# Product brief: budget robot vacuum cleaner

**Who and why**
- For owners of small flats with mostly hard floors, who want dust and crumbs picked up daily without pushing a machine.
- A simple cordless robot that wanders the room by itself: no map, camera or dock.

**Ratings**
- 14.8 V, 22 W.
- 1,000 Pa suction.
- 2 hours' cleaning on a charge.
- Carries 0.1 kg of dust between emptyings.

**Size and movement**
- Passes between chair legs 320 mm apart, turns on the spot there, and runs under furniture 85 mm off the floor.
- No more than 1.8 kg with the bin empty.
- At least 0.25 m/s on hard floors and flat rugs.
- Sweeps at least 10 mm beyond its own outline towards room corners.

**Abuse and safety**
- Notices a touch of 5 N at the front and turns away.
- Stops before a step down of 30 mm or more.
- Survives a child's foot, 300 N, in the middle of its top.
- Lives indoors, among dust, hair and grit.
- Household appliance safety to IEC 60335-2-2.

**Care**
- Emptied from above, without turning the robot over.
- Hair cleared from the underside by hand, without tools.
- Battery changed with a screwdriver.

**Must work with**
- Our standard adapter: 19 V, 0.6 A, plug 5.5 × 2.1 mm.
- Our 2.4 GHz hand remote.

**Volume and making**
- 100,000 a year.
- We are a small-appliance maker with a broad supply base: sheet-metal stamping, die casting, plastics moulding, machining, wire and spring work, extrusion, rubber, cold heading, foam conversion, painting, circuit-board assembly, and catalogue motors, cells and fasteners.

# The design

## What the floor and the child ask

With its dust the robot weighs (1.61 + 0.1) × 9.81 = 16.8 N. I place the centre of mass about 15 mm ahead of the axles (an estimate), so the front caster carries some 2 N and each drive wheel 7.2 N.

- A foot of 300 N at the centre, 10 mm ahead of the axles, brings each wheel to about 144 N and the caster to 30 N.
- Rug drag, taken as 0.15 of the weight, is 2.5 N.
- A collision at 0.29 m/s carries ½ × 1.71 × 0.29² = 0.07 J.

## A round body with the bin in the middle

| Choice | Taken | Alternative, and why it loses |
|---|---|---|
| Outline | Round, 290 mm | A 290 mm square sweeps 410 mm when it turns; the chair legs allow 320 |
| Pick-up | Open slot, two side brushes | A roller brush needs another motor, and over 2 hours even a new pack has only 3.9 W to spare |
| Wheel motor | Lengthwise, with a worm | Crosswise, the 30.8 mm motor reaches from x = 87 to 56; the bin's well ends at 79.6, so the bin loses 23 mm a side |
| Emptying | Bin lifts out under a lid | A rear drawer needs the place of the fan and exhaust |

The fan sits behind the bin. Battery and main board sit ahead of it, and the 206 g pack helps to keep the caster down.

## Lifting grit through a 10 mm throat

The slot narrows to 44 × 10 mm with round ends, 418 mm². I aim for 3.5 l/s, which gives 8.4 m/s there. Three rubber scrapers, the outer two swept forward, gather dirt to it.

Chassis floor and deck leave 58 mm of height. The scroll is 55 mm tall, with 1.5 mm free above and below, and takes a 50 mm impeller. At 15,000 rpm its tip runs at 39 m/s, and ρu² = 1.2 × 39.3² = 1,850 Pa. The rated 1,000 Pa is 54% of that: plausible for a closed wheel with backward vanes, but to be tested.

Air rises through a chimney and flap into the bin, then passes mesh and pleated filter, the fan and the rear grille. Foam seals are squeezed by about a third. The bin drops over a cone round the slot, which centres it.

## Driving wheels that fit beside the bin

A single-start worm on a 20-tooth wheel, then 10 teeth on 30, gives 60:1. The motor's 6,000 rpm becomes 100 rpm, and a 56 mm tyre runs at 0.29 m/s.

- **Torque:** 3 mN m × 60 × 0.45 = 0.08 N m rated, or 2.9 N at each tyre and 5.7 N together, against 2.5 N of drag.
- **Peak:** 0.35 N m. The tyre slips at about 7.2 N × 0.8 × 0.028 m = 0.16 N m, before the motor reaches its limit.
- **Axle:** the foot bends its 3.5 mm end with at most 144 N × 7.5 mm; over a section modulus of 4.2 mm³ that is 257 MPa, under the 300 MPa or so at which cold-drawn C10 yields.

The gear case is also the swing arm. A 4.5 N spring pushes the wheel down by up to 4 mm when the belly rides up on something. In normal running the arm rests on its upper stop.

## Brushes towards the corners

Each brush axis is 108 mm from the centre and its tips reach 55 mm, so they pass the 145 mm rim by 18 mm. Three spur stages of 12 on 36 teeth give 27:1 and 170 rpm. Rated torque is 1.2 mN m × 27 × 0.7 = 0.023 N m, or 0.4 N at the tips.

## Feeling walls and stairs

The whole front is a sliding bumper with 4 mm of travel. It bears on two sprung paddles whose flags leave light barriers. Each 1.5 N spring acts at 9 mm against the bumper's 18 mm, so a frontal push needs about 1.4 N plus friction.

Three infrared sensors watch the floor. The front one is 30 mm ahead of the caster's contact: 0.1 s at full speed. The side ones are 52 mm ahead of the wheels.

## Pieces, materials and processes

At 100,000 a year moulds pay, so nearly every shaped part is moulded, with draft and thin, even walls.

| Pieces | Material | Process and what it asks |
|---|---|---|
| Chassis, shell, panel, lid, bumper, covers, wheel gear cases, brush case lids, wheel hubs and their shields, fan parts, filter frame, battery door, sensor holders | ABS | Injection moulded; slides for side openings |
| Bin and cover | Clear ABS | Injection moulded; the dirt shows once the lid is open |
| Key lens; sensor panes | PC | Moulded; die-cut |
| Meshing gears | Acetal against PA6 | Moulded in unlike pairs |
| Brush case, paddles, sleeves, encoder caps, caster fork | Acetal | Moulded; slides and snaps well |
| Caster roller | PA6 | Moulded |
| Worm | Brass | Turned in one chucking |
| Axle, caster stem | C10C steel | Cold headed and knurled |
| Springs | Spring steel | Coiled or wound |
| Brush hubs | TPU | Moulded, then drilled for tufts |
| Tyres; scrapers; flap | NR; EPDM; NBR | Pressed; extruded and mitred; die-cut |
| Seals and pads; brush washers | Foam; felt | Die-cut |
| Boards | FR4 | Etched and reflowed |

Bought in are five brushed motors, encoders, light barriers, connectors, grommets, the protected pack, push-push latch, rocker switch, jack, touch-key spring, sintered bushes, pins, filter media, tufts and screws.

## Power, and leads that must not be swapped

Everything stalled draws 2 × 0.78 + 1.14 + 2 × 0.5 = 3.7 A, under the 4 A fuse. Pack and switch therefore use two 2 A contacts a pole. The jack's 19 V must never reach a motor socket, so its own socket has 2.5 mm pitch, the brush sockets 1.5 mm and the others 2 mm. At 2 mm the jack's plug would be like the fan's, and a repair could swap them, though their sockets lie 77 mm apart. At 2.5 mm it fits no other socket. The wheel and key plugs are still alike, 5-way at 2 mm, and a swap would put motor voltage on the key board: before release the key's lead needs a different plug.

Rear leads run over the wheel covers behind posts, with slack at each arm. Leads to the shell are long enough to plug in while it stands beside the chassis.

## Assembly and care

1. Weld the shields into the wheel hubs, then build the wheel modules, brush drives and fan.
2. Fit caster, floor sensors, wheel modules, brush drives, fan, paddles and board to the chassis.
3. Plug in the finished shell and close it with six screws from below.
4. Drop in the bin, slide on the bumper and fit its sleeves.
5. Add the battery, its door and the brushes.

The owner presses the lid to lift out the bin, pulls off brushes and caster roller, and undoes two screws for the battery.

## Check against the brief

- **Size:** 290 × 75 mm. It turns about the point midway between its drive wheels, 10 mm behind its centre, so the body sweeps 310 mm: met, with 5 mm a side. The soft bristle tips reach 170 mm from that point and brush the chair legs. Under furniture 85 mm off the floor, the height leaves 10 mm: met.
- **Mass:** 1.61 kg with the bin empty, against 1.8 kg allowed. Met.
- **Speed:** 0.29 m/s at rated motor speed, where 0.25 is asked. Met on hard floor. Rugs are to be tested: brush hubs clear the floor by 2.2 mm and scrapers by 0.8 mm.
- **Suction:** to be tested.
- **Two hours:** met. 14.8 V × 3.5 Ah = 51.8 Wh, which is 2.35 hours at 22 W, and still 2 hours when the pack has lost 15% of its capacity. Cheaper cells of the same size fall short: 2.2 Ah would give 1.5 hours, and 3 Ah 2.0, with nothing left for ageing.
- **Dust, 0.1 kg:** to be tested. The bin has a little under 0.4 litre free, and fluff will fill it sooner than grit.
- **Sweep:** 18 mm past the rim towards corners; the brief wants 10. Met. Straight sideways the tips stop 6 mm inside the rim, so a strip along walls stays unswept.
- **Touch:** about 2 N expected; to be tested. At the body seam the gap behind the bumper's ends is 4.47 mm for 4 mm of travel, so on a straight push the stops meet first. With 0.5 mm less, ends and stops would meet together.
- **Steps:** to be tested. Nothing looks down at the rear, so reversing stays short: the controller counts the wheels' turns and backs only over floor that the robot has just crossed forwards.
- **Foot:** the axle holds by calculation; lid, deck and arms are to be tested. The 2 mm lid will bear on the bin's cover, so the stresses in both, and in deck and arms, must be worked out first.
- **Care:** emptying from above and battery change met. Brushes pull off; the caster pin's estimated 45 N is to be tested. Drive wheels are pressed on, so hair behind them must be picked out in place: missed there. This stays open: the hubs need a fastening that lets go by hand, or the buyer must say whether picking in place will do. A shield closes the back of each hub, which if open would let hair wind up 12 mm deep, beyond any finger. Whether hair then winds only where fingers reach it has to be tested with hair.
- **Adapter:** met. The jack fits the plug. The charger is set to 0.5 A, which leaves 0.1 A of the adapter's 0.6 A for the controller; at 0.6 A the controller's draw would come on top of the full rating. The 3.5 Ah take 7 hours at best.
- **Remote:** the receiver is on the board; range to be tested.
- **Dust and grit:** not shown. Felt washers guard the brush shafts, but the wheel axles leave their cases without a seal; a long run in grit must settle whether they need one.
- **Safety standard:** to be tested. With the bin out, a plain cross in the fan's inlet would pass a 9 mm rod, which may be too wide for a child's finger. The guard therefore has four parallel bars with gaps under 4 mm. They cover 22% of the inlet against 12% for a cross of equally wide bars; what that costs in suction has to be tested.

design.py (build123d, millimetres) builds the pieces and their assembly, and ends with product, the parts list, where each made piece names the folder of its shop programs. Its other words: bodies: what moves as one, the first standing still; joins: how the copies of a body hold; joints: a tree, each at 0 in the pose drawn; stops: copies that meet at the end of a range; couples: gears, screws, belts and cables; followers: pushed along until they touch; rolls: how it runs on the floor; springs: their two ends; cables: drawn only; order: each copy with the way it comes from, and how far; show: about six seconds of the product at work; along: threaded on before the wire is fixed; limbs: a latch, tab or flap that bends as part of its piece; yearly: how many are made in a year; spec: the ratings, loads, sizes and flows of such a product; drives: what moves each axis; tools: tool points with their payload. Part 1 of 3:

FILE: design.py
"""Robot vacuum cleaner, 290 x 75: two driven wheels, caster, two side brushes, fan, lift-out bin and bumper.

+y is forward and +x the robot's right. Every moulding is drawn with its mould opening along its own z.
"""

import math
from functools import cache

from build123d import *


SIDES = (1, -1)  # right, left
WALL, THIN, RIB = 2, 1.6, 1.2
DRAFT, FINE_DRAFT = 1, 0.6
PLAY, LEAD_IN = 0.2, 0.3
BOSS, PILOT, CLEAR = 5.8, 2.3, 3.2  # for tapping screws 2.9
SMALL_BOSS, SMALL_PILOT, SMALL_CLEAR = 4.4, 1.7, 2.4  # for tapping screws 2.2
PIN, PIN_SEAT, PIN_RUN = 2, 1.97, 2.15  # steel pins: size, pressed, running


def polar(radius, angle, centre=(0, 0)):
    return centre[0] + radius * math.cos(math.radians(angle)), centre[1] + radius * math.sin(math.radians(angle))


def pairs(*points):
    return [(side * x, y) for x, y in points for side in SIDES]


def lean(height, draft=DRAFT):
    return height * math.tan(math.radians(draft))


# Body
RADIUS, TOP = 145, 75
UNDER, FLOOR, SEAM, TONGUE = 8.5, 11, 24, 2  # underside, floor, joint of chassis and shell, its lap
SKIRT, BELLY_R = 2.2, 134  # side wall, and where the underside's bevel begins
FRONT_R = 137.5  # the wall behind the bumper
STEP_Y = 22.5  # where the rear rim ends
DECK, DECK_UNDER = 71, 69
RIM_CREASES = [(144.4, 65, 10), (140.5, 72.5, 2), (135.5, TOP, 1)]
SHELL_POSTS = pairs((48.6, -119), (119, -58), polar(128, 33))
POST_D, POST_BORE, POST_SEAT, POST_TOP = 11, 7.6, 55.5, 58
GRILLE_SLOTS, GRILLE_PITCH, GRILLE_SLOT, GRILLE_Z = 13, 6, (2.6, 26), 43  # exhaust
DUCT_X, DUCT_NOTCH = GRILLE_SLOTS * GRILLE_PITCH / 2, (-108, 5, 2.4)  # two walls lead the fan's air to the grille, one notched for its lead
SOCKET_X, SOCKET_Z, SWITCH_Y, JACK_Y = 141.4, 46, 8, -11  # flat on the right side
SWITCH_CUT, SWITCH_DEEP, SWITCH_LUGS, ROCKER_PIVOT, JACK_HOLE = (13.5, 8.5), 12.6, (0, 5), 0.75, 8.2

# Top panel, key and lid
PANEL_R, PANEL_UNDER, PANEL_STEP_R = 134, 73, 123.5
LEDGE_TOP, LEDGE_SHIFT = 72.6, 3.5  # the bumper's lip slides over the ledge
PANEL_SCREWS, PANEL_SEAT = [(0, 26), *pairs((40.5, 27), (110, -32), (58, 95), (62, -104))], 67  # from inside the shell
KEY_Y, KEY, KEY_R = 84.5, 21, 5
KEY_BOARD, KEY_BOARD_Z, KEY_SCREWS, KEY_LEADS, KEY_LEAD_PITCH, KEY_ELECTRODE = (38, 26), 59, pairs((14.5, 0)), (-2, -10), 3.6, 8
LID_FRONT, LID_REAR, LID_HALF, LID_CORNER, LID_GAP = 19, -95, 88, 35, 0.7
LID_BEND, LID_REAR_HALF = (66, -76), 36
HINGE_Y, HINGE_Z, HINGE_PIN, ARBOR_L, LID_OPEN = 36, 70, 3.4, 11, 90  # two goose-neck arms, each of two blades and a pin between them
NECK_X, NECK_GAP, NECK_T, NECK_DEPTH, NECK_R, NECK_LEG, NECK_NOTCH = 28, 5.4, 3.6, 7, 17.4, (-2.5, 4.4), 60
BLADES = pairs(*[(NECK_X + k * (NECK_GAP + NECK_T) / 2, HINGE_Y) for k in SIDES])
NECK_INNER, NECK_OUTER = (NECK_X + k * (NECK_GAP / 2 + NECK_T) for k in (-1, 1))
LID_WIRE, LID_COIL_R, LID_COILS, LID_COIL_PITCH = 0.8, 2.6, 10, 0.85
LID_LEG, LID_LEG_DIP, LID_LEG_SLANT, LID_HOOK, LID_HOOK_R, LID_PRELOAD = 14, 30, 25, 3.2, 1.2, 105
LID_LEG_ROOT = polar(LID_COIL_R, 90 - LID_LEG_DIP)  # the spring's fixed leg dips under the deck
LID_LEG_TIP = polar(LID_LEG, -LID_LEG_DIP, LID_LEG_ROOT)
LATCH_Y, LATCH_Z, LATCH, LATCH_DEPTH, LATCH_PIVOT = -89, 70.4, (10, 8), 14, (-0.7, -11)  # push-push latch, sunk flush with the deck
STRIKER_W, BARB_Z, BARB, LATCH_SWING = 5.2, 66.9, 0.9, 10
BIN_PADS, LID_PAD = pairs((48, -5)), (14, 18, 7)  # foam on the lid holds the bin down with 6 N
LID_RIM_END = -35  # behind this the lid has no rim, and can sink 1.9 to work its latch

# Bumper
BUMPER_LOW, BUMPER_END, BUMPER_LIP_R, BUMPER_TRAVEL, BUMPER_DRAFT = 13, 27.5, 128, 4, 0.8
BUMPER_CREASES = [(144.3, 65, 10), (141, 72, 2), (134.5, TOP, 2)]
TAB_Z, TAB_T, TAB_W = 27, 2.5, 12  # slotted tabs, and the paddles at the same level
SLEEVE_AT, SLEEVE_D, SLEEVE_SEAT = (72, 104), 6, 24.8
TOWER_D, TOWER_BORE = 13.6, 10
NOTCH_X, NOTCH_TOP = (41, 79.5), 31.5
SLIDE_X, SLIDE_Y, SLIDE_NOTCH = 129.5, (29, 39), (24.3, 48)  # a slide at each end keeps the bumper from tipping
PADDLE_AT, PADDLE_NOSE, NOSE_ANGLE, FLAG_Y, FLAG, FLAG_TOP = (32, 116), 3, 66, 97, (1.8, 1.4), 36.5
PADDLE_STOP, PADDLE_STOP_D = (37.1, 99), 3.6  # holds the paddle, and keeps its spring taut, while the bumper is off
NOSE_AT = polar(RADIUS - SKIRT - lean(TAB_Z + TAB_T - BUMPER_LOW, BUMPER_DRAFT) - PADDLE_NOSE - 0.02, NOSE_ANGLE)
PADDLE_SPRING_Y, PADDLE_SPRING_Z, PADDLE_ANCHOR_X, PADDLE_EYE = 107, 32.5, 60, (3.2, 1.4, 1.2)  # an eye's width, thickness and hole
# Each spring is hooked at both ends, and its lengths run from hook to hook. A paddle spring pulls 1.5 N, and the bumper trips at about 2 N.
PADDLE_SPRING = dict(wire=0.4, outer=4.5, active_coils=25, free_length=17.8, fitted_length=PADDLE_ANCHOR_X - PADDLE_AT[0], ends="hooks")

# Wheel modules. A module's own x is forward, y up and z outward, from the axle at the case's inner face.
WHEEL_D, WHEEL_W, RIM_D, TREADS, TYRE_STRETCH, TYRE_KEYS = 56, 15, 50, 30, 0.8, 6
AXLE_Y, AXLE_Z, CASE_X = -10, WHEEL_D / 2, 87
CASE_W, CASE_SPLIT, CASE_LIP, CASE_WALL = 17, 5.8, 1.2, 1.5
WHEEL_OUT = 18.5
AXLE_D, AXLE_END_D, AXLE_L, BUSH_D, BUSH_L, BUSH_LIP = 3.97, 3.5, 31, 8, 4, 1
COLLAR_D, COLLAR_Z = 5.6, (11.8, CASE_W - BUSH_L - PLAY)  # the final gear is pressed home against it
FINAL_M, PINION_TEETH, FINAL_TEETH, FINAL_SHIFT, BACKLASH = 1, 10, 30, 0.4, 0.1  # all gears run in grease
WORM_M, WORM_D, WORM_WHEEL_TEETH, WORM_PLANE = 0.8, 8, 20, 10
WORM_LEAD, WORM_L, WORM_NECK, WORM_NECK_D, WORM_BORE, WORM_DRILL, WORM_PLAY = math.pi * WORM_M, 17.5, 5.5, 5.8, 10.9, 1.7, 0.22
LAYSHAFT = -FINAL_M * (PINION_TEETH + FINAL_TEETH) / 2
MOTOR_AXIS = (WORM_D + WORM_M * WORM_WHEEL_TEETH) / 2
MOTOR_FACE, MOTOR_FLANGE, WORM_START = -35, 2.5, -32
FINAL_Z, PINION_Z, WORM_WHEEL_Z = (4.2, 7.6), 3.8, (8, 12)
WHEEL_RATIO = WORM_WHEEL_TEETH * FINAL_TEETH / PINION_TEETH
PIVOT, PIVOT_PIN, ARM_DROP = (-46, -10), (3, 32), 5
PIVOT_Y, PIVOT_Z = AXLE_Y + PIVOT[0], AXLE_Z + PIVOT[1]
CASE_TOP, CASE_BACK = 20, 25.8
CASE_OUTLINE = [(18.6, -18.6, 18.4), (18.6, CASE_TOP, 5), (-22, CASE_TOP, 4), (-27, CASE_BACK, 4), (MOTOR_FACE, CASE_BACK), (MOTOR_FACE, -3), (-52, -4, 5.5),
                (-52, -15.8, 5.5), (-20, -18.6, 30)]
CASE_SCREWS, CASE_CUP = [(12.4, 13.8), (-18, -12.4), (-37, -10)], 2.2
SPRING_POST, SPRING_X, SPRING_Z, SPRING_ANCHOR_Y, POST_HIGH, ARM_EYE = (-36, -32), 90, 62, 12, 30.4, (4, 2.2, 1.5)
ARM_SPRING = dict(wire=0.6, outer=6, active_coils=38, free_length=33, fitted_length=SPRING_ANCHOR_Y - AXLE_Y - SPRING_POST[1], ends="hooks")  # 4.5 N
HOOD_X, HOOD_Y, HOOD_SHELF, HOOD_ARCH = (81.8, 112.5, 125), (-67, -42.5, 22.5), 55, 31
HOOD_SCREWS, HOOD_EAR = [(100, 26.2), (116.3, -46.3)], 19
CABLE_POSTS = [(101.5, -33), (101.5, 15)]
BUMP_STOP, BUMP_STOP_GAP = (CASE_X + WHEEL_OUT + WHEEL_W / 2, AXLE_Y), 1.2  # under a foot, the tyre bears on its cover and the cover on the shell
WHEEL_OPENING = [(86.8, 17), (122, 17), (122, -37), (104.2, -37), (104.2, -64), (86.8, -64)]
WHEEL_MOTOR = dict(d=24.4, long=30.8, boss=(6.4, 1.5), shaft=(2.06, 14), tail=9, screws=17, thread=(3, 0.5))  # size 370, knurled shaft
ENCODER_GAP, ENCODER_FINS = 1.5, 6
MOTOR_THREAD = 2  # how far a screw may go into any motor's face

BRUSH_AT, BRUSH_ANGLE, BRUSH_R, BRUSH_ARMS, BRUSH_TRAIL = (84, 68), 25, 55, 3, 3
BRUSH_LOW, BRUSH_HIGH, HUB_R, ARM_R = 2.2, 13.5, 11.5, 24
TUFT_D, TUFT_ROOT, TUFT_Z, TUFT_DROOP, TUFT_FAN, BRISTLES, BRISTLE_D = 2.5, 7, 4.4, 11, 24, 13, 0.7
DRIVE_Z, DRIVE_ANGLE, DRIVE_LID, DRIVE_TOP = 17, 235, 14.4, 16.2
SPUR, BRUSH_PINION, BRUSH_GEAR, BRUSH_SHIFT, PINION_L, PINION_FLOOR = 0.5, 12, 36, 0.3, 7, 1
STAGE = SPUR * (BRUSH_PINION + BRUSH_GEAR) / 2
GEAR_W, GEAR_WEB, GEAR_STEP, GEAR_LOW, DRIVE_PIN_Z = 3, 1.6, 3.6, 3.5, 1.2
DRIVE_SCREWS = [(14.5, 16.3), (14.5, -16.3), (3 * STAGE + 19.6, 0)]
JOURNAL, DRIVE_SPIGOT, HEXAGON, HEXAGON_L, BEAD_D, BEAD_Z = 6.5, 10, 5, 9, 5.7, 7.5
MOTOR_SEAT = 1.5  # under the heads of the motor's screws
DISH_R = (18, 14)
BRUSH_MOTOR = dict(d=32, long=19.5, boss=(8, 1.5), shaft=(2, 8), tail=0, screws=25, thread=(2.5, 0.45))  # size 500, knurled shaft

# Caster
CASTER_Y, CASTER_R, CASTER_TRAIL, CASTER_ROOF, CASTER_BOSS = 106.5, 15, 7, 24.5, 38
ROLLER_D, ROLLER_W, FORK_PLATE, STEM_D, STEM_L, ROLLER_PIN_L = 16, 11, 18, 4, 19.8, 18
JAW_T, JAW_GAP, JAW_LOW = 1.2, 1.8, 4.5  # each cheek ends in two springy jaws, so that the roller pulls out by hand for cleaning

# Battery bay and boards
PACK, BAY_Y, BAY_HALF, BAY_ROOF = (74, 68, 19), (17.5, 86.5), 37.5, 32.2
BAY_MID = sum(BAY_Y) / 2
DOOR_SCREWS, DOOR_LAP, DOOR_T = pairs((45, 72)), 1.6, FLOOR - UNDER
DOOR_TONGUES, DOOR_TONGUE, DOOR_LEDGE = pairs((22, BAY_Y[0] - DOOR_LAP)), (16, 6.4, 1.2), (15.2, 9.75)  # they carry the door's rear edge
BOARD_Z, BOARD_T, BOARD_HALF, BOARD_Y = 41, 1.6, 43, (26, 106)
BOARD_SCREWS = pairs((19, 31), (37, 84))
PLUG_X = 38.5
# JST series: pitch, the header's end beyond the last pin, its back and front from the pins, its height, and the height with the plug in
PH = dict(pitch=2, end=1.95, back=-2.8, front=1.7, header=6, high=8)
ZH = dict(pitch=1.5, end=1.5, back=-2.2, front=1.3, header=4.5, high=5.6)
XH = dict(pitch=2.5, end=2.45, back=-3.4, front=2.35, header=7, high=9.8)
BRUSH_PLUGS = ("right brush", "left brush")  # ZH; the jack's plug is XH, too big for any other socket; all others are PH
PLUGS = {  # place on the main board, turn, ways
    "right wheel": (PLUG_X, 35, 90, 5), "jack": (PLUG_X, 45.1, 90, 2), "switch": (PLUG_X, 54.3, 90, 4), "right brush": (PLUG_X, 63.5, 90, 2),
    "right cliff": (PLUG_X, 73, 90, 3),
    "left wheel": (-PLUG_X, 35, 270, 5), "fan": (-PLUG_X, 46.5, 270, 2), "left brush": (-PLUG_X, 63.5, 270, 2), "left cliff": (-PLUG_X, 73, 270, 3),
    "key": (-6, 101, 180, 5), "front cliff": (14, 101, 180, 3)}
PACK_PLUG, PACK_WAYS, PACK_WINDOW = (26, 55), 5, (20, 28)
BUZZER_AT, SOUND_SLOT, SOUND_PITCH = (-19.5, 96), (1.4, 7), 2.8
CLIFF_R, CLIFF_ANGLES, CLIFF_CUP, CLIFF_EAR, CLIFF_SEAT = 129.4, (19, 90, 161), (13.6, 7.6), 10.2, 17
CLIFF_BOARD, CLIFF_BOARD_T, CLIFF_TOP, CLIFF_EYES, CLIFF_LEADS, CLIFF_LEAD_PITCH = (-13, 14, 8), 1.2, 18.5, 3, -10.6, 2.6
CLIFF_TUNNEL, CLIFF_APERTURE, CLIFF_PANE, CLIFF_PANE_SEAT = 4.8, 3.8, (4.8, 0.5), 9.7

# Bin, filter and air way
SLOT, SLOT_Y, STUB_TOP, FUNNEL = (44, 10), -7, 17, 20  # 3.5 l/s rise through the throat at 8 m/s, which lifts grit
STUB_FOOT = THIN + lean(STUB_TOP - FLOOR, FUNNEL)
SCRAPER_L, SCRAPER_Y, SCRAPER_SEAT, SCRAPER_SWEEP = 44, -18, 0.6, 30  # three lengths; the outer two gather the dirt to the slot
SCRAPER_SECTION = [(0, SCRAPER_SEAT), (-7, SCRAPER_SEAT), (-7, -0.8), (-1.8, -0.8), (-5, -7.3), (-4, -7.7), (0, -0.8)]
BIN_HALF, BIN_Y, BIN_CORNERS, BIN_Z, BIN_FLANGE = 76, (-62.5, 9.5), (38, 26), (13, 65), 1.5
CHIMNEY_TOP, SOCKET_TOP, FLAP_STUDS = 44, STUB_TOP + 0.5, pairs((13, SLOT_Y + 10.5))
CLIP_Y, CLIP_W, CLIP_T, CLIP_CATCH, CLIP_BARB, CLIP_BARB_W, CLIP_TAB, CLIP_RECESS = -20.5, 16, 1.4, 53.5, 0.8, 5, (2.7, 4), (4.5, 26)
CLIP_X, CLIP_KNEE = BIN_HALF - CLIP_RECESS[0] + BIN_FLANGE + PLAY, CLIP_CATCH - 2.5
SEAL_T, SEAL_FITTED = 2, 1.4
FLAP_T, INLET_GASKET = 0.3, (3.2, 3)  # the bin squeezes the foam by 1
COVER_Z = BIN_Z[1] + SEAL_FITTED
GRIPS, GRIP, GRIP_DEPTH = pairs((21, -31)), (22, 24), 12
FILTER, PLEATS, FILTER_SEAL, FILTER_SEAL_FITTED = (68, 46, 12), 22, 2, 1.3
FILTER_KEY, GUIDE_H = (2.2, 2.4), 30  # a rib on one side lets the filter in one way only
WELL_HALF, WELL_Y, WELL_CORNERS = 78, (-64.5, 11.5), (40, 28)

# Fan. Its own z points forward from the motor's face, and its y up.
FAN_Y, FAN_Z, SCROLL_DEPTH, INLET_D, FAN_WALL = -83.6, (FLOOR + DECK_UNDER) / 2, 14.4, 24, 1.5
VOLUTE, VOLUTE_CORNER, OUTLET_D = (32, 26), 8, 44  # half width and half height of the twin volute
IMPELLER_D, VANE_SEAT, IMPELLER_Z, VANES = 50, 0.4, (4.6, 5.8, 12, 13.5), 7
FAN_SCREWS, FAN_EAR, FAN_EAR_H = [polar(30.4, angle, (side * (VOLUTE[0] - VOLUTE[1]), 0)) for side, angle in ((-1, 140), (1, -40))], 6.4, 7
MOUNT_X, MOUNT_BACK, MOUNT_Z, GROMMET = 22, 14, FAN_Z, (11, 8, 6)
FAN_PAD, FAN_PAD_AT = (26, 10, 2), (9, FAN_Y + 8)  # foam above and below, squeezed to 1.5, keeps the fan from pitching
FAN_GASKET, FAN_COLLAR = (35, 25, 5), 2.1  # the bin squeezes the foam by 1.6
FAN_MOTOR = dict(d=27.7, long=32.6, boss=(10, 2), shaft=(2.3, 10), tail=0, screws=16, thread=(2.5, 0.45))  # size 365


# Outlines and features that the pieces share

def outline(*corners):
    """A polygon; a corner's third number is its radius."""
    with BuildSketch() as plan:
        Polygon(*[corner[:2] for corner in corners], align=None)
        for x, y, *radius in corners:
            if radius and radius[0]:
                fillet(plan.vertices().sort_by_distance((x, y, 0))[0], radius[0])
    return plan.sketch


def span(x0, x1, y0, y1, radius=0):
    return outline((x0, y0, radius), (x1, y0, radius), (x1, y1, radius), (x0, y1, radius))


def spots(points, size, radius=0):
    """Circles of a diameter, or rectangles of a width and length, at the points."""
    with BuildSketch() as plan:
        with Locations(*points):
            if not isinstance(size, tuple):
                Circle(size / 2)
            elif radius:
                RectangleRounded(*size, radius)
            else:
                Rectangle(*size)
    return plan.sketch


def disc(diameter, at=(0, 0)):
    return spots([at], diameter)


def link(a, b, width, far_width=None):
    """Two circles and the web between them."""
    ra, rb = width / 2, (far_width or width) / 2
    way = math.degrees(math.atan2(b[1] - a[1], b[0] - a[0]))
    turn = math.degrees(math.acos((ra - rb) / math.dist(a, b)))
    with BuildSketch() as plan:
        with BuildLine():
            near = ThreePointArc(polar(ra, way + turn, a), polar(ra, way + 180, a), polar(ra, way - turn, a))
            far = ThreePointArc(polar(rb, way - turn, b), polar(rb, way, b), polar(rb, way + turn, b))
            Line(near @ 1, far @ 0)
            Line(far @ 1, near @ 0)
        make_face()
    return plan.sketch


def grown(plan, by):
    with BuildSketch() as larger:
        add(plan)
        offset(amount=by, kind=Kind.INTERSECTION)
    return larger.sketch


def flipped(plan, side=-1):
    """The plan for the left side (-1) or, unchanged, for the right (1)."""
    return plan if side > 0 else Sketch([-face.mirror(Plane.YZ) for face in plan.faces()])


def both(plan):
    return Sketch([*plan.faces(), *flipped(plan).faces()])


def prism(plan, z0, z1, draft=DRAFT):
    """The plan drawn out from z0 to z1; it narrows on the way by the draft."""
    solids = []
    for face in plan.faces():
        solid = Solid.extrude(Pos(0, 0, z0) * face, (0, 0, z1 - z0))
        sides = [side for side in solid.faces() if abs(side.normal_at().Z) < 0.01]
        solids.append(solid.draft(sides, Plane.XY.offset(z0), draft if z1 > z0 else -draft) if draft else solid)
    return Part(solids)


def across(section, x0, x1):
    """A section in y and z, drawn out along x."""
    return Plane.YZ * prism(section, x0, x1, 0)


def along(section, y0, y1):
    """A section in x and z, drawn out along y."""
    return Plane.XZ * prism(section, -y0, -y1, 0)


def turned(*profile):
    """A profile of (radius, z) revolved about z."""
    with BuildPart() as round_part:
        revolve(Plane.XZ * outline(*profile), Axis.Z)
    return round_part.part


def pad(plan, z0, z1, draft=DRAFT):
    add(prism(plan, z0, z1, draft))


def pocket(plan, z0, z1, draft=DRAFT):
    add(prism(plan, z0, z1, draft), mode=Mode.SUBTRACT)


def cut(*tools):
    add(list(tools), mode=Mode.SUBTRACT)


def bosses(points, diameter, z0, z1):
    pad(spots(points, diameter), z0, z1, FINE_DRAFT)


def bores(points, diameter, mouth, end, lead_in=LEAD_IN, draft=0):
    """Holes along z, with a lead-in at the mouth; with draft, the diameter holds at the far end."""
    r, inward = diameter / 2, math.copysign(lead_in, end - mouth)
    tool = turned((0, mouth - inward), (r + lead_in, mouth - inward), (r + lead_in, mouth), (r + lean(abs(end - mouth), draft), mouth + inward),
                  (r, end), (0, end))
    cut(*[Pos(x, y) * tool for x, y in points])


def hook_seat(spring, thick):
    """Where a bar of this thickness bears inside a spring's hook, from the middle of the wire."""
    inner = spring["outer"] / 2 - spring["wire"]
    return inner + spring["wire"] / 2 - math.sqrt(inner**2 - (thick / 2)**2)


def eye_window():
    """The core rises through this to form the underside of an eye."""
    wide, thick, hole = PADDLE_EYE
    return span(-hole - 0.4, hook_seat(PADDLE_SPRING, thick) + RIB + 0.4, -wide / 2, wide / 2)


def spring_eye(foot, level):
    """A post with an eye for a paddle spring, which leaves along +x at the level."""
    wide, thick, hole = PADDLE_EYE
    spread, seat = lean(level + thick / 2 - foot, FINE_DRAFT), hook_seat(PADDLE_SPRING, thick)
    with BuildPart() as post:
        pad(span(-hole - 1.5 - spread, spread, -wide / 2 - 1.1 - spread, wide / 2 + 1.1 + spread), foot, level + thick / 2, FINE_DRAFT)
        pocket(eye_window(), foot, level - thick / 2, FINE_DRAFT)
        pad(span(-1, seat + RIB + 0.1, -wide / 2, wide / 2, 0.5), level - thick / 2, level + thick / 2, 0)
        pocket(disc(hole, (seat - hole / 2, 0)), level - thick / 2, level + thick / 2, 0)
    return post.part


def gear_outline(module, teeth, shift=0, backlash=BACKLASH):
    """Involute teeth of 20 degrees; one points along +x."""
    pitch, pressure = module * teeth / 2, math.radians(20)
    base, tip, root = pitch * math.cos(pressure), pitch + module * (1 + shift), pitch - module * (1.25 - shift)
    thickness, start = module * (math.pi / 2 + 2 * shift * math.tan(pressure)) - backlash / 2, max(base, root)

    def flank(r, tooth, side):
        roll = math.acos(min(base / r, 1))
        half = thickness / pitch / 2 + math.tan(pressure) - pressure - math.tan(roll) + roll
        return polar(r, 360 * tooth / teeth + side * math.degrees(half))

    edges = []
    for k in range(teeth):
        for side in SIDES:
            edges.append(Edge.make_three_point_arc(*(flank(r, k, side) for r in (start, (start + tip) / 2, tip))))
            if root < base:
                edges.append(Edge.make_line(flank(root, k, side), flank(base, k, side)))
        edges += [Edge.make_line(flank(tip, k, -1), flank(tip, k, 1)), Edge.make_line(flank(root, k, 1), flank(root, k + 1, -1))]
    with BuildSketch() as plan:
        make_face(edges)
    return plan.sketch


ORIGIN = [(0, 0)]


def placed(place, x, y, z=0):
    return tuple((place * Pos(x, y, z)).position)


def on_module(side, forward=0, up=0, out=0, turn=0):
    """A place on a wheel module, with z outward."""
    return Plane((side * (CASE_X + out), AXLE_Y + forward, AXLE_Z + up), x_dir=(0, side, 0), z_dir=(side, 0, 0)).location * Rot(0, 0, turn)


def on_wheel_motor(side, forward):
    """A place on a wheel motor's axis, with z forward and x down."""
    return Plane((side * (CASE_X + WORM_PLANE), AXLE_Y + forward, AXLE_Z + MOTOR_AXIS), x_dir=(0, 0, -1), z_dir=(0, 1, 0)).location


def on_drive(side, x=0, y=0, z=0, turn=0):
    return Location((side * BRUSH_AT[0], BRUSH_AT[1], DRIVE_Z), (0, 0, 90 + side * (DRIVE_ANGLE - 90))) * Location((x, y, z), (0, 0, turn))


def on_brush(side):
    return Location((side * BRUSH_AT[0], BRUSH_AT[1], 0), (0, 0, 90 + side * (BRUSH_ANGLE - 90)))


def on_arm(side, arm):
    """The mouth of a tuft's hole in a brush hub, with z along the tuft."""
    return Rot(0, 0, 360 * arm / BRUSH_ARMS) * Location((ARM_R, side * BRUSH_TRAIL, TUFT_Z), (0, 90 + TUFT_DROOP, 0))


def on_cliff(angle):
    """A cliff sensor's place; its x, with the screw, points round the rim toward the front."""
    return Location((*polar(CLIFF_R, angle), 0), (0, 0, angle + (90 if angle <= 90 else -90)))


def on_anchor(side):
    """The chassis' eye for a paddle spring."""
    return Location((side * PADDLE_ANCHOR_X, PADDLE_SPRING_Y, 0), (0, 0, 90 + 90 * side))


def on_paddle_eye(side):
    return Location((0, PADDLE_SPRING_Y - PADDLE_AT[1], 0), (0, 0, 90 - 90 * side))


def on_hood_hook(side):
    """The wheel cover's hook for an arm spring, which leaves along +x."""
    return Location((side * SPRING_X, SPRING_ANCHOR_Y, 0), (0, 0, -90))


def on_scraper(side):
    """The middle length (0), or a wing that is swept forward from its end."""
    return Pos(side * SCRAPER_L / 2, SCRAPER_Y) * Rot(0, 0, side * SCRAPER_SWEEP) * Pos(side * SCRAPER_L / 2, 0)


ON_FAN = Plane((0, FAN_Y, FAN_Z), x_dir=(-1, 0, 0), z_dir=(0, 1, 0)).location
ON_COLLAR = Location((0, 0, SCROLL_DEPTH + THIN + FAN_COLLAR), (-DRAFT, 0, 0))  # on the fan; it leans as the bin's wall does
FILTER_FOOT = (0, BIN_Y[0] + THIN + lean(BIN_Z[1] - BIN_Z[0] - THIN) + FILTER_SEAL_FITTED, BIN_Z[0] + THIN + 0.02)
ON_FILTER = Location(FILTER_FOOT, (DRAFT, 0, 0)) * Plane((0, 0, FILTER[1] / 2), x_dir=(-1, 0, 0), z_dir=(0, 1, 0)).location
ON_SOCKETS = Plane((SOCKET_X, 0, SOCKET_Z), x_dir=(0, 1, 0), z_dir=(1, 0, 0)).location
UPSIDE_DOWN = Rot(180, 0, 0)
MOUNTS = pairs((MOUNT_X, FAN_Y - MOUNT_BACK))
DRIVE_BOSSES = [placed(on_drive(side), *at)[:2] for side in SIDES for at in DRIVE_SCREWS]
CLIFF_BOSSES = [placed(on_cliff(angle), CLIFF_EAR, 0)[:2] for angle in CLIFF_ANGLES]


# Body

def stepped(front, rear, step_y, z0, z1):
    """The body's round form: full size at the rear, and set back ahead of step_y to give the bumper room."""
    with BuildPart() as form:
        add(turned(*rear))
        add(prism(span(-200, 200, -200, step_y), z0, z1, FINE_DRAFT), mode=Mode.INTERSECT)
        add(turned(*front))
    return form.part


def lap(inside, outside, z0, z1, short):
    """Both arcs of the lap between chassis and shell, measured inward from the outer face."""
    ring = lambda r: disc(2 * (r - outside)) - disc(2 * (r - inside))
    rear, front = ring(RADIUS) & span(-200, 200, -200, STEP_Y - WALL - short), ring(FRONT_R) & span(-200, 200, STEP_Y + short, 200)
    return [prism(rear, z0, z1, 0), prism(front, z0, z1, 0)]


def chassis_room():
    inner = lambda r, knee: [(0, FLOOR), (BELLY_R - 0.8, FLOOR), (r - SKIRT - 0.2, knee, 3), (r - SKIRT, SEAM), (0, SEAM)]
    return stepped(inner(FRONT_R, 13.3), inner(RADIUS, 19.6), STEP_Y - WALL, SEAM, UNDER)


def hood_plan(by=0):
    (x0, x1, x2), (y0, y1, y2) = HOOD_X, HOOD_Y
    return outline((x0 - by, y0 - by), (x1 + by, y0 - by), (x1 + by, y1 - by), (x2 + by, y1 - by, 4 + by), (x2 + by, y2 + by, 4 + by),
                   (x0 - by, y2 + by, 4 + by))


def slot_plan(by=0):
    reach = (SLOT[0] - SLOT[1]) / 2
    return link((-reach, SLOT_Y), (reach, SLOT_Y), SLOT[1] + 2 * by)


def bay_plan(by=0):
    return span(-BAY_HALF - by, BAY_HALF + by, BAY_Y[0] - by, BAY_Y[1] + by, 2 + by)


def door_plan(by=0):
    return bay_plan(DOOR_LAP + by) + link(*DOOR_SCREWS, 9 + 2 * by)


def cliff_plans(by=0):
    return Sketch([on_cliff(angle) * spots(ORIGIN, tuple(size + 2 * by for size in CLIFF_CUP), 1.5 + by).face() for angle in CLIFF_ANGLES])


def scraper_plan(by=0):
    half, foot = SCRAPER_L / 2 + by, SCRAPER_SECTION[1][0] - by
    mitre = lean(-foot, SCRAPER_SWEEP / 2)
    return outline((-half, by), (-half - mitre, foot), (half + mitre, foot), (half, by))


def tongue_slots():
    return spots([(x, DOOR_LEDGE[0] - 1.4) for x, _ in DOOR_TONGUES], (DOOR_TONGUE[0] + 4 * PLAY, 3.2))


def duct_walls(wide, front):
    return both(span(DUCT_X - wide / 2, DUCT_X + wide / 2, -RADIUS, front))


def sound_slots():
    return spots([(BUZZER_AT[0] - k * SOUND_PITCH, BUZZER_AT[1] - 1.5) for k in range(3)], SOUND_SLOT, 0.6)


@cache
def make_chassis():  # the whole underside and inside
    outer = lambda r, knee: [(0, UNDER), (BELLY_R, UNDER, 3), (r - 0.2, knee, 4), (r, SEAM), (0, SEAM)]
    hood_screws, caster, dishes, towers = pairs(*HOOD_SCREWS), [(0, CASTER_Y)], pairs(BRUSH_AT), pairs(SLEEVE_AT)
    with BuildPart() as chassis:
        add(stepped(outer(FRONT_R, 12.6), outer(RADIUS, 18.8), STEP_Y, SEAM, UNDER - 1))
        cut(chassis_room())
        add(lap(SKIRT, 1.2, SEAM, SEAM + TONGUE, 1))
        # hollows that open downward: battery bay, caster well, brush dishes, screw posts, suction slot
        pad(door_plan(WALL + PLAY), FLOOR, FLOOR + WALL, 0)
        pad(bay_plan(WALL), FLOOR, BAY_ROOF + THIN, FINE_DRAFT)
        bosses(caster, 2 * (CASTER_R + 1.2 + WALL), FLOOR, CASTER_ROOF + WALL)
        pad(span(-7.5, 7.5, BAY_Y[1] + 1, CASTER_Y - CASTER_R), FLOOR, CASTER_ROOF + WALL, FINE_DRAFT)
        bosses(caster, 2 * STEM_D, CASTER_ROOF, CASTER_BOSS)
        dish = turned((0, FLOOR), (DISH_R[0] + 1.2, FLOOR), (DISH_R[1] + 1.2, DRIVE_Z), (0, DRIVE_Z))
        add([Pos(*at) * dish for at in dishes])
        bosses(SHELL_POSTS, POST_D, FLOOR, POST_TOP + 1)
        bosses(towers, TOWER_D, FLOOR, TAB_Z - PLAY)
        pad(slot_plan(STUB_FOOT), FLOOR, STUB_TOP, FUNNEL)  # the cone centres the bin
        add(prism(duct_walls(1.7, WELL_Y[0] - THIN + 0.4), FLOOR, SEAM, FINE_DRAFT) & turned((0, FLOOR), (BELLY_R + 0.5, FLOOR), (RADIUS - 1.5, 19.6),
                                                                                             (RADIUS - 1.5, SEAM), (0, SEAM)))
        pocket(spots([(-DUCT_X, DUCT_NOTCH[0])], (4, DUCT_NOTCH[1])), SEAM, SEAM - DUCT_NOTCH[2])
        # wheel modules: curbs that locate the covers, cradles for the pivot pins
        pad(both(hood_plan(-THIN - PLAY) - hood_plan(-THIN - PLAY - RIB)), FLOOR, FLOOR + 2, 0)
        pad(both(span(HOOD_X[0] + THIN + 0.4, HOOD_X[1] - THIN - 0.4, HOOD_Y[0], HOOD_Y[0] + WALL)), FLOOR, AXLE_Z - 2, FINE_DRAFT)
        cradles = pairs((CASE_X - 1.4, PIVOT_Y), (CASE_X + CASE_W + 1.4, PIVOT_Y))
        pad(spots(cradles, (2.6, 10)), FLOOR, PIVOT_Z + 2, FINE_DRAFT)
        seat = link((PIVOT_Y, PIVOT_Z), (PIVOT_Y, PIVOT_Z + 6), PIVOT_PIN[0] + PLAY, PIVOT_PIN[0] + 0.8)
        cut(across(seat, CASE_X - 4, CASE_X + CASE_W + 4), across(seat, -CASE_X + 4, -CASE_X - CASE_W - 4))
        pad(spots(pairs((HOOD_X[0] - 1.4, PIVOT_Y)), (1.4, 6)), FLOOR, PIVOT_Z + 2, FINE_DRAFT)  # with a screw post, this stops the pin endwise
        # screw bosses, seats and posts
        bosses(hood_screws, BOSS, FLOOR, HOOD_EAR)
        bosses(DRIVE_BOSSES, BOSS + 0.4, FLOOR, DRIVE_Z)
        bosses(CLIFF_BOSSES, SMALL_BOSS + 0.4, FLOOR, CLIFF_SEAT)
        bosses(DOOR_SCREWS, BOSS + 0.4, FLOOR, FLOOR + 11)
        bosses(BOARD_SCREWS, BOSS + 0.5, FLOOR, BOARD_Z)
        for points, seat_z, top in ((MOUNTS, MOUNT_Z - GROMMET[2] / 2, MOUNT_Z + GROMMET[2] / 2), (pairs(PADDLE_AT), TAB_Z - 0.1, TAB_Z + TAB_T + 1.7)):
            bosses(points, BOSS + 2 * lean(seat_z - FLOOR, FINE_DRAFT), FLOOR, top)
            pad(spots(points, (11, 1.6)) + spots(points, (1.6, 11)), FLOOR, seat_z, FINE_DRAFT)
        for side in SIDES:
            add(on_anchor(side) * spring_eye(FLOOR, PADDLE_SPRING_Z))
            pocket(on_anchor(side) * eye_window(), UNDER, FLOOR, 0)
        bosses(pairs(PADDLE_STOP), PADDLE_STOP_D, FLOOR, TAB_Z + TAB_T)
        pad(spots(pairs((45, -42), (45, -6)), (RIB, 14)), FLOOR, BIN_Z[0], 0)  # the bin rests on these
        pad(cliff_plans(PLAY + RIB), FLOOR, FLOOR + 3, 0)
        ribs = [both(span(DUCT_X, 100, -74, -74 + RIB)), span(-DUCT_X, DUCT_X, -124, -124 + RIB), both(span(47, 47 + RIB, -121, -74))]
        pad(Sketch() + ribs, FLOOR, FLOOR + 3, 0)
        # the same hollows, cored from below
        pocket(door_plan(PLAY), UNDER, FLOOR, 0)
        pocket(spots([(x, DOOR_LEDGE[0] + 1) for x, _ in DOOR_TONGUES], (DOOR_TONGUE[0] + 4 * PLAY, 2)), UNDER, FLOOR, 0)
        pocket(tongue_slots(), FLOOR + WALL, DOOR_LEDGE[1], 0)
        pocket(bay_plan(), FLOOR, BAY_ROOF, FINE_DRAFT)
        pocket(spots([PACK_PLUG], PACK_WINDOW, 2), BAY_ROOF, BAY_ROOF + THIN, 0)
        pocket(spots(caster, 2 * (CASTER_R + 1.2)), UNDER, CASTER_ROOF, FINE_DRAFT)
        bores(caster, STEM_D + PLAY, CASTER_BOSS, CASTER_ROOF, draft=FINE_DRAFT)
        dish = turned((0, UNDER), (DISH_R[0], UNDER), (DISH_R[1], DRIVE_Z - WALL), (0, DRIVE_Z - WALL))
        cut(*[Pos(*at) * dish for at in dishes])
        bores(dishes, DRIVE_SPIGOT + PLAY, DRIVE_Z, DRIVE_Z - WALL)
        bores(SHELL_POSTS, BOSS + PLAY, POST_TOP + 1, POST_TOP)
        pocket(spots(SHELL_POSTS, POST_BORE), UNDER - 1, POST_SEAT, FINE_DRAFT)
        pocket(spots(SHELL_POSTS, CLEAR), POST_SEAT, POST_TOP, 0)
        pocket(spots(towers, TOWER_BORE), UNDER, SLEEVE_SEAT, FINE_DRAFT)
        bores(towers, SLEEVE_D + PLAY, SLEEVE_SEAT, TAB_Z)
        pocket(spots(pairs(PADDLE_AT), 3.4), UNDER, 16.5)
        pocket(spots(MOUNTS, 3.6), UNDER, MOUNT_Z - 10, FINE_DRAFT)
        mouth = lean(STUB_TOP - UNDER, FUNNEL)
        pocket(slot_plan(mouth), UNDER, STUB_TOP, FUNNEL)
        pocket(slot_plan(mouth + 0.8), UNDER, UNDER + 1.5, 45)
        pocket(Sketch() + [on_scraper(side) * scraper_plan(PLAY) for side in (0, *SIDES)], UNDER, UNDER + SCRAPER_SEAT, 0)
        pocket(both(outline(*WHEEL_OPENING)), UNDER, PIVOT_Z + 3, -FINE_DRAFT)
        pocket(cliff_plans(PLAY), FLOOR + 3, UNDER)
        pocket(sound_slots(), FLOOR, UNDER, 0)
        # pilot holes
        for points, mouth, end in ((hood_screws, HOOD_EAR, FLOOR - 0.4), (DRIVE_BOSSES, DRIVE_Z, FLOOR - 0.4), (BOARD_SCREWS, BOARD_Z, BAY_ROOF + 1.2),
                                   (DOOR_SCREWS, FLOOR, FLOOR + 9.5),
                                   (MOUNTS, MOUNT_Z + GROMMET[2] / 2, MOUNT_Z - 8.5), (pairs(PADDLE_AT), TAB_Z + TAB_T + 1.7, 18)):
            bores(points, PILOT, mouth, end)
        bores(CLIFF_BOSSES, SMALL_PILOT, CLIFF_SEAT, FLOOR - 0.4)
    return chassis.part


def well_plan(by=0):
    (y0, y1), (rear, front), x = WELL_Y, WELL_CORNERS, WELL_HALF + by
    return outline((-x, y0 - by, rear + by), (x, y0 - by, rear + by), (x, y1 + by, front + by), (-x, y1 + by, front + by))


def shell_room():
    rear = [(0, SEAM), (RADIUS - SKIRT, SEAM), (142.2, 64.4, 8), (139.1, 70.8), (136.5, 72.1), (136.2, DECK_UNDER), (0, DECK_UNDER)]
    front = [(0, SEAM), (FRONT_R - SKIRT, SEAM), (134.8, 63.6), (133.4, 67.4), (131.6, DECK_UNDER), (0, DECK_UNDER)]
    return stepped(front, rear, STEP_Y - WALL, SEAM, TOP)


def neck_slots():
    """A slot for each blade, open to the bin's well, and room beside the right arm to slide the spring onto its arbor."""
    front = HINGE_Y + NECK_LEG[1] + 1.4
    blades = [span(x - NECK_T / 2 - 0.3, x + NECK_T / 2 + 0.3, WELL_Y[1] - 1.5, front) for x, _ in BLADES]
    spring = span(NECK_INNER - 2 * ARBOR_L, NECK_INNER, HINGE_Y - 4, HINGE_Y + 8.6)
    return spring + span(NECK_INNER - ARBOR_L - 1, NECK_INNER, LID_FRONT + 6.8, front) + blades


def neck_notches():
    return neck_slots() & span(-50, 50, 0, WELL_Y[1] + THIN + 1)


def notches():
    notch = outline((NOTCH_X[0] - 0.5, SEAM), (NOTCH_X[1] + 0.5, SEAM), (NOTCH_X[1], NOTCH_TOP, 1), (NOTCH_X[0], NOTCH_TOP, 1))
    (y0, y1), top = SLIDE_NOTCH, TAB_Z + TAB_T + PLAY
    ends = across(outline((y0, SEAM), (y1, SEAM), (y1 - 0.3, top, 0.5), (y0 + 0.3, top, 0.5)), -RADIUS, RADIUS)
    return (along(both(notch), STEP_Y, RADIUS) + ends) & prism(disc(2 * FRONT_R + 0.1) - disc(2 * FRONT_R - 7), SEAM, TOP, 0)


def grille(y0, y1):
    slots = spots([((k - (GRILLE_SLOTS - 1) / 2) * GRILLE_PITCH, GRILLE_Z) for k in range(GRILLE_SLOTS)], GRILLE_SLOT, 1.2)
    return along(slots, y0, y1)


def socket_recess(x1):
    return across(span(JACK_Y - 9, SWITCH_Y + 9, SOCKET_Z - 9, SOCKET_Z + 9, 3), SOCKET_X, x1)


def socket_holes(x0):
    return across(spots([(SWITCH_Y, SOCKET_Z)], SWITCH_CUT) + disc(JACK_HOLE, (JACK_Y, SOCKET_Z)), x0, SOCKET_X)

@cache
def make_upper_shell():
    rear = [(0, SEAM), (RADIUS, SEAM), *RIM_CREASES, (PANEL_R + 0.35, TOP), (PANEL_R + 0.25, DECK), (0, DECK)]
    front = [(0, SEAM), (FRONT_R, SEAM), (137, 64, 4), (135.3, 68.6, 2), (132.5, DECK), (0, DECK)]
    key_screws, sleeves, cradles = [(x, KEY_Y + y) for x, y in KEY_SCREWS], pairs(SLEEVE_AT), pairs((NECK_X, HINGE_Y))
    with BuildPart() as shell:
        add(stepped(front, rear, STEP_Y, SEAM, TOP + 1))
        cut(shell_room())
        skirt = turned((0, SEAM + PLAY), (RADIUS - 1.2, SEAM + PLAY), (RADIUS - 1.7, 64), (RADIUS - 5.5, DECK_UNDER + 1), (0, DECK_UNDER + 1))
        add(prism(duct_walls(2.1, WELL_Y[0] + 1), DECK, SEAM, 0.55) & skirt)
        cut(*lap(SKIRT + 1, 1.05, SEAM, SEAM + TONGUE + PLAY, 0.5))
        # the bin's well, with the fan's window in its rear wall
        pad(well_plan(THIN), DECK, FLOOR + PLAY)
        pocket(well_plan(), DECK, FLOOR)
        cut(along(link((0, 0), (0, FAN_Z), FAN_GASKET[0] + 7, FAN_GASKET[0] + 4), WELL_Y[0] - 3, WELL_Y[0] + 3))
        # bosses and ribs under the deck
        bosses(SHELL_POSTS, BOSS + 0.2, DECK_UNDER, POST_TOP)
        bosses(sleeves, 9.4, DECK_UNDER, TAB_Z + TAB_T + PLAY)
        pocket(spots(sleeves, 6.2), DECK, 42, FINE_DRAFT)
        bores(sleeves, PILOT, TAB_Z + TAB_T + PLAY, 40.4)
        bosses(key_screws, SMALL_BOSS + 0.4, DECK_UNDER, KEY_BOARD_Z + BOARD_T)
        bores(key_screws, SMALL_PILOT, KEY_BOARD_Z + BOARD_T, DECK_UNDER)
        pad(span(-118, 118, 60, 60 + RIB) + both(span(45, 45 + RIB, 60, 124)) + both(span(48, 48 + RIB, -118, -68)), DECK_UNDER, DECK_UNDER - 3, 0)
        bores(SHELL_POSTS, PILOT, POST_TOP, DECK_UNDER + 0.4)
        inside = turned((RADIUS - 5.5, 70.2), (RADIUS - 4.2, SEAM + TONGUE + PLAY), (RADIUS - 1.2, SEAM + TONGUE + PLAY), (RADIUS - 1.7, 64),
                        (RADIUS - 4.6, 70.2))
        add(prism(spots([(RADIUS - 5, JACK_Y - 10.8)], (10, 2)), DECK, SEAM, 0.55) & inside)
        pad(spots(pairs(BUMP_STOP), (12, THIN)) + spots(pairs(BUMP_STOP), (THIN, 8)), DECK_UNDER, AXLE_Z + HOOD_ARCH + THIN + PLAY, FINE_DRAFT)
        pad(span(-4, 4, -RADIUS, 1 - RADIUS), SEAM, SEAM + 3, 0)  # the gate's land
        # seats of the lid's hinge, its spring, the latch, the key and the panel's bosses
        pad(spots(cradles, (NECK_GAP - 1, 7.6)), DECK_UNDER, DECK_UNDER - 2.4, 0)
        pad(both(span(NECK_X - 1, NECK_X + 1, WELL_Y[1] + 1, 60.5)), DECK_UNDER, DECK_UNDER - 7, FINE_DRAFT)  # carries the cradle
        pocket(neck_slots(), DECK, DECK_UNDER, 0)
        pocket(neck_notches(), DECK_UNDER, NECK_NOTCH, FINE_DRAFT)
        seat = link((HINGE_Y, HINGE_Z), (HINGE_Y, HINGE_Z + 3), HINGE_PIN + PLAY, HINGE_PIN + 0.8)
        cut(*[across(seat, x - NECK_GAP / 2, x + NECK_GAP / 2) for x, _ in cradles])
        wire = polar(LID_WIRE / 2 - 0.02, 90 - LID_LEG_DIP, (HINGE_Y + LID_LEG_ROOT[0], HINGE_Z + LID_LEG_ROOT[1]))
        near, far = (polar(LID_LEG - back, -LID_LEG_DIP, wire) for back in (2.8, 1))
        add(across(outline((near[0] - 0.1, DECK_UNDER), near, far, (far[0] + 0.1, DECK_UNDER)), -1, NECK_INNER - 6))  # the spring's fixed leg bears here
        pad(spots([(0, LATCH_Y)], (LATCH[0] + 6, LATCH[1] + 2)), DECK_UNDER, LATCH_Z - WALL, 0)
        pocket(spots([(0, LATCH_Y)], (LATCH[0] + 2.8, LATCH[1] + 2), 0.8), DECK, LATCH_Z, 0)
        pocket(spots([(0, LATCH_Y)], tuple(size + PLAY for size in LATCH)) + spots([(0, KEY_Y)], (KEY - 4, KEY - 4), 3), LATCH_Z - WALL, DECK, 0)
        bosses(PANEL_SCREWS, SMALL_BOSS + 3.4, DECK_UNDER, PANEL_SEAT - THIN)
        bores(PANEL_SCREWS, SMALL_BOSS + 0.4, DECK, PANEL_SEAT, draft=FINE_DRAFT)
        pocket(spots(PANEL_SCREWS, SMALL_CLEAR), PANEL_SEAT - THIN, PANEL_SEAT, 0)
        # openings in the skirt: bumper tabs and paddles, exhaust, switch and jack
        cut(notches())
        cut(grille(-RADIUS - 1, -RADIUS + 12))
        inner = SOCKET_X - 1.9 + lean(SOCKET_Z - 34, FINE_DRAFT)
        add(prism(span(inner, 150, JACK_Y - 10.5, STEP_Y - 1.2), 34, 68, -FINE_DRAFT) & turned((0, 34), (143.8, 34), (143.3, 64), (141.4, 68), (0, 68)))
        cut(socket_recess(RADIUS + 1), socket_holes(SOCKET_X - 4))
    return shell.part


def lid_plan(by=0):
    with BuildSketch() as plan:
        with BuildLine():
            front = Line((0, LID_FRONT), (LID_HALF - LID_CORNER, LID_FRONT))
            corner = TangentArc(front @ 1, (LID_HALF, LID_FRONT - LID_CORNER), tangent=(1, 0))
            flank = TangentArc(corner @ 1, LID_BEND, tangent=corner % 1)
            tail = TangentArc(flank @ 1, (LID_REAR_HALF, LID_REAR), tangent=flank % 1)
            Line(tail @ 1, (0, LID_REAR))
            mirror(about=Plane.YZ)
        make_face()
    return grown(plan.sketch, by) if by else plan.sketch


def key_plan(by=0, y=KEY_Y):
    return spots([(0, y)], (KEY + 2 * by, KEY + 2 * by), KEY_R + by)


@cache
def make_top_panel():
    with BuildSketch() as field:  # the raised face; the rest is the ledge under the bumper's lip
        Circle(PANEL_STEP_R)
        add(span(-200, 200, -200, STEP_Y))
        fillet([v for v in field.vertices() if abs(v.X) < PANEL_R and abs(v.Y - STEP_Y) < 0.01], 3)
    with BuildPart() as panel:
        add(turned((0, DECK), (PANEL_R + 0.1, DECK), (PANEL_R, TOP - 0.3), (PANEL_R - 0.3, TOP), (0, TOP)))
        pocket(span(-20, 20, -150, 0.1 - PANEL_R), DECK, TOP, -FINE_DRAFT)  # the gate's land
        ahead = span(-150, 150, 0, 150) - field.sketch
        pocket(ahead, LEDGE_TOP, TOP, -10)
        pocket(ahead - disc(2 * PANEL_R, (0, -LEDGE_SHIFT)), DECK, TOP, 0)
        # underside: rim, ribs and the flanges round lid and key lie on the deck
        hollow = disc(2 * (PANEL_STEP_R - WALL)) + (disc(2 * (PANEL_R - WALL)) & span(-200, 200, -200, STEP_Y - WALL))
        cradles = pairs((NECK_X, HINGE_Y))
        stiffeners = [both(span(x - THIN / 2, x + THIN / 2, LID_FRONT, 62.5)) for x in (NECK_X, NECK_OUTER + 1.4)]
        stiffeners.append(span(-75, 75, LID_FRONT + 4.5, LID_FRONT + 6.5))  # with the flange, this takes the open lid's stop
        flange = lid_plan(LID_GAP + 2.8) + stiffeners - grown(neck_slots(), 0.2) - spots(cradles, (3, HINGE_PIN + 1.6))
        ribs = [span(-135, 135, 62, 62 + RIB), both(span(45, 45 + RIB, 20, 135)), both(span(88, 135, -30, -30 + RIB)), both(span(55, 55 + RIB, -135, -85))]
        pocket(hollow - flange - key_plan(2.2) - ribs, DECK, PANEL_UNDER, 0)
        pocket(lid_plan(LID_GAP + 0.8) + key_plan(0.8), DECK, PANEL_UNDER, 0)
        pad(spots(cradles, (THIN, HINGE_PIN + 1.6)), PANEL_UNDER, HINGE_Z + HINGE_PIN / 2 + PLAY, 0)  # close the hinge cradles
        bosses(PANEL_SCREWS, SMALL_BOSS + PLAY, PANEL_UNDER, PANEL_SEAT)
        bores(PANEL_SCREWS, SMALL_PILOT, PANEL_SEAT, PANEL_UNDER)
        bosses([(NECK_INNER - ARBOR_L - 1.7, HINGE_Y)], 2.4, PANEL_UNDER, DECK_UNDER)  # keeps the lid's spring on its arbor
        pocket(lid_plan(LID_GAP) + key_plan(0.15), PANEL_UNDER, TOP, 0)
        pocket(key_plan(0.15), TOP - 0.5, TOP, -45)
        chamfer(panel.edges().filter_by(Axis.X).filter_by(lambda edge: (edge.center() - Vector(0, LID_FRONT + LID_GAP, TOP)).length < 0.1), 0.5)
    return panel.part


def neck_slab(z1):
    return prism(spots(BLADES, (NECK_T, 60)), PANEL_UNDER, z1, FINE_DRAFT)


def neck_section():
    """A goose-neck in y and z: it curls under the panel's edge, and the foot of its leg stops against the panel when the lid is open."""
    hinge, reach, outer, (back, front) = (HINGE_Y, HINGE_Z), PANEL_UNDER - HINGE_Z, NECK_R + NECK_DEPTH, NECK_LEG
    chord = math.sqrt(NECK_R**2 - reach**2)
    with BuildSketch() as section:
        with BuildLine():
            inside = RadiusArc((HINGE_Y - chord, PANEL_UNDER), (HINGE_Y - reach, HINGE_Z - chord), -NECK_R)
            hub = ThreePointArc(polar(-back, 180, hinge), polar(-back, 120, hinge), polar(-back, 60, hinge))
            outside = RadiusArc((HINGE_Y + front - 0.3, HINGE_Z - math.sqrt(outer**2 - (front - 0.3)**2)), (HINGE_Y - outer, HINGE_Z), outer)
            Polyline(inside @ 1, (HINGE_Y - reach, HINGE_Z - 13), (HINGE_Y + back, HINGE_Z - 12), hub @ 0)
            Polyline(hub @ 1, (HINGE_Y + front, HINGE_Z), outside @ 0)
            Polyline(outside @ 1, (HINGE_Y - outer, PANEL_UNDER), inside @ 0)
        make_face()
    return section.sketch


@cache
def make_lid():
    with BuildPart() as lid:
        pad(lid_plan(), PANEL_UNDER, TOP, 0)
        chamfer(lid.edges().group_by(Axis.Z)[-1], 0.2)
        # underside
        pad((lid_plan(-2) - lid_plan(-2 - RIB)) & span(-100, 100, LID_RIM_END, 100), PANEL_UNDER, PANEL_UNDER - 0.8, 0)
        add(across(neck_section(), -60, 60) & neck_slab(40))
        root = HINGE_Y - NECK_R - NECK_DEPTH + 1
        rib = outline((root, PANEL_UNDER), (-60, PANEL_UNDER), (-60, PANEL_UNDER - 0.8), (root - 12, COVER_Z + THIN + 1), (root, COVER_Z + THIN + 1))
        add(across(rib, -60, 60) & prism(spots(BLADES, (WALL, 200)), PANEL_UNDER, COVER_Z, FINE_DRAFT))  # lead the arms' load into the plate
        pin = disc(HINGE_PIN, (HINGE_Y, HINGE_Z))
        add([across(pin, side * (NECK_INNER + 1), side * (NECK_OUTER - 1)) for side in SIDES])
        add(across(pin, NECK_INNER + 1, NECK_INNER - ARBOR_L))  # carries the spring
        back, front = LATCH_Y + 1.4, LATCH_Y + 2.8
        striker = outline((front + 0.15, PANEL_UNDER), (back - 0.15, PANEL_UNDER), (back, BARB_Z), (back - BARB, BARB_Z), (back - BARB, BARB_Z - 0.6),
                          (back + 0.4, BARB_Z - 2), (front, BARB_Z - 2))
        add(across(striker, -4, 4) & prism(spots([(0, LATCH_Y)], (STRIKER_W, 12)), PANEL_UNDER, BARB_Z - 3, FINE_DRAFT))
    return lid.part


def make_lid_pad():
    with BuildPart() as foam:
        pad(spots(ORIGIN, LID_PAD[:2], 3), 0, LID_PAD[2], 0)
    return foam.part


LID_WRAP = 360 * LID_COILS + LID_LEG_DIP + 90 + LID_LEG_SLANT
LID_COIL_L = LID_WRAP / 360 * LID_COIL_PITCH
LID_LEG_START = polar(LID_COIL_R, 180 + LID_LEG_SLANT)
LID_LEG_L = (NECK_LEG[1] - 0.18 + LID_WIRE / 2 - LID_LEG_START[0]) / math.sin(math.radians(LID_LEG_SLANT))
LID_LEG_END = polar(LID_LEG_L, 270 + LID_LEG_SLANT, LID_LEG_START)
LID_SPRING_AT = (NECK_INNER - LID_WIRE - 0.6 - LID_COIL_L, HINGE_Y, HINGE_Z)


@cache
def make_lid_spring():
    r = LID_WIRE / 2
    with BuildPart() as spring:
        with BuildLine() as leg:
            FilletPolyline((LID_COIL_L, *LID_LEG_START), (LID_COIL_L, *LID_LEG_END), (LID_COIL_L + LID_HOOK_R + LID_HOOK, *LID_LEG_END), radius=LID_HOOK_R)
        with BuildSketch(Plane(leg.line @ 0, z_dir=leg.line % 0)):
            Circle(r - 0.01)
        sweep(path=leg.line)
        add(Location((0, *LID_LEG_ROOT), (-90 - LID_LEG_DIP, 0, 0)) * prism(disc(LID_WIRE - 0.02), 0, LID_LEG, 0))
        add(across(disc(2 * (LID_COIL_R + r) + 0.1) - disc(2 * (LID_COIL_R - r)), -r, LID_COIL_L + r))
    return spring.part


@cache
def make_key_lens():
    with BuildPart() as lens:
        pad(key_plan(y=0), 0, TOP - DECK)
        fillet(lens.edges().group_by(Axis.Z)[-1], 0.8)
        pocket(key_plan(-1.5, y=0), 0, TOP - DECK - 1.5)
    return lens.part


def tab_plan():
    x, y = SLEEVE_AT
    return link((x, y), (x, y + 30), TAB_W)


BUMPER_INSIDE = [(134.1, PANEL_UNDER), (139.5, 70.4, 1), (RADIUS - SKIRT - lean(64.4 - BUMPER_LOW, BUMPER_DRAFT), 64.4, 8), (RADIUS - SKIRT, BUMPER_LOW)]


@cache
def make_bumper():
    inner = RADIUS - SKIRT
    with BuildPart() as bumper:
        add(turned((RADIUS, BUMPER_LOW), *BUMPER_CREASES, (BUMPER_LIP_R, TOP, 0.5), (BUMPER_LIP_R, PANEL_UNDER), *BUMPER_INSIDE))
        pocket(span(-200, 200, -200, BUMPER_END - lean(TOP - BUMPER_LOW, FINE_DRAFT)), BUMPER_LOW, TOP, -FINE_DRAFT)
        lip_x = math.sqrt(BUMPER_LIP_R**2 - BUMPER_END**2)  # the lip's corners are round
        corner = outline((lip_x - 3, BUMPER_END - 1), (lip_x + 4, BUMPER_END - 1), (lip_x + 4, BUMPER_END), (lip_x, BUMPER_END, 2.5),
                         (math.sqrt(BUMPER_LIP_R**2 - (BUMPER_END + 5)**2) - 0.02, BUMPER_END + 5))
        pocket(both(corner), PANEL_UNDER, TOP, 0)
        # two tabs, slotted for the sleeves
        x, y = SLEEVE_AT
        slot = link((x, y + PLAY), (x, y + BUMPER_TRAVEL - PLAY), SLEEVE_D + 2 * PLAY)
        pad(both((tab_plan() - slot) & disc(2 * inner + 1)), TAB_Z, TAB_Z + TAB_T, 0)
        pad(both(span(SLIDE_X, RADIUS, *SLIDE_Y, 2) & disc(2 * inner + 1)), TAB_Z, TAB_Z + TAB_T, 0)  # the slides at its ends
    return bumper.part


@cache
def make_sleeve():
    long, r = TAB_Z + TAB_T + PLAY - SLEEVE_SEAT, SLEEVE_D / 2
    with BuildPart() as sleeve:
        add(turned((0, -1.5), (4.5, -1.5), (4.5, 0), (r, 0), (r, long - LEAD_IN), (r - LEAD_IN, long), (0, long)))
        bores(ORIGIN, CLEAR, -1.5, long)
    return sleeve.part


def paddle(side):
    nose = (side * (NOSE_AT[0] - PADDLE_AT[0]), NOSE_AT[1] - PADDLE_AT[1])
    flag = (0, FLAG_Y - PADDLE_AT[1])
    with BuildPart() as lever:
        pad(link((0, 0), nose, 9, 2 * PADDLE_NOSE) + link((0, 0), flag, 9, 5) + disc(10), 0, TAB_T, 0)
        bosses(ORIGIN, 9.2, TAB_T, TAB_T + 1.5)
        pad(spots([flag], FLAG), TAB_T, FLAG_TOP - TAB_Z, FINE_DRAFT)
        add(on_paddle_eye(side) * spring_eye(TAB_T, PADDLE_SPRING_Z - TAB_Z))
        pocket(on_paddle_eye(side) * eye_window(), 0, TAB_T, 0)
        bores(ORIGIN, BOSS + PLAY, 0, TAB_T + 1.5)
    return lever.part


def make_right_paddle():
    return paddle(1)


def make_left_paddle():
    return paddle(-1)


def coil(spring):
    with BuildPart() as tube:
        Cylinder(spring["outer"] / 2, spring["fitted_length"], align=(Align.CENTER, Align.CENTER, Align.MIN))
        Hole(spring["outer"] / 2 - spring["wire"])
    return tube.part
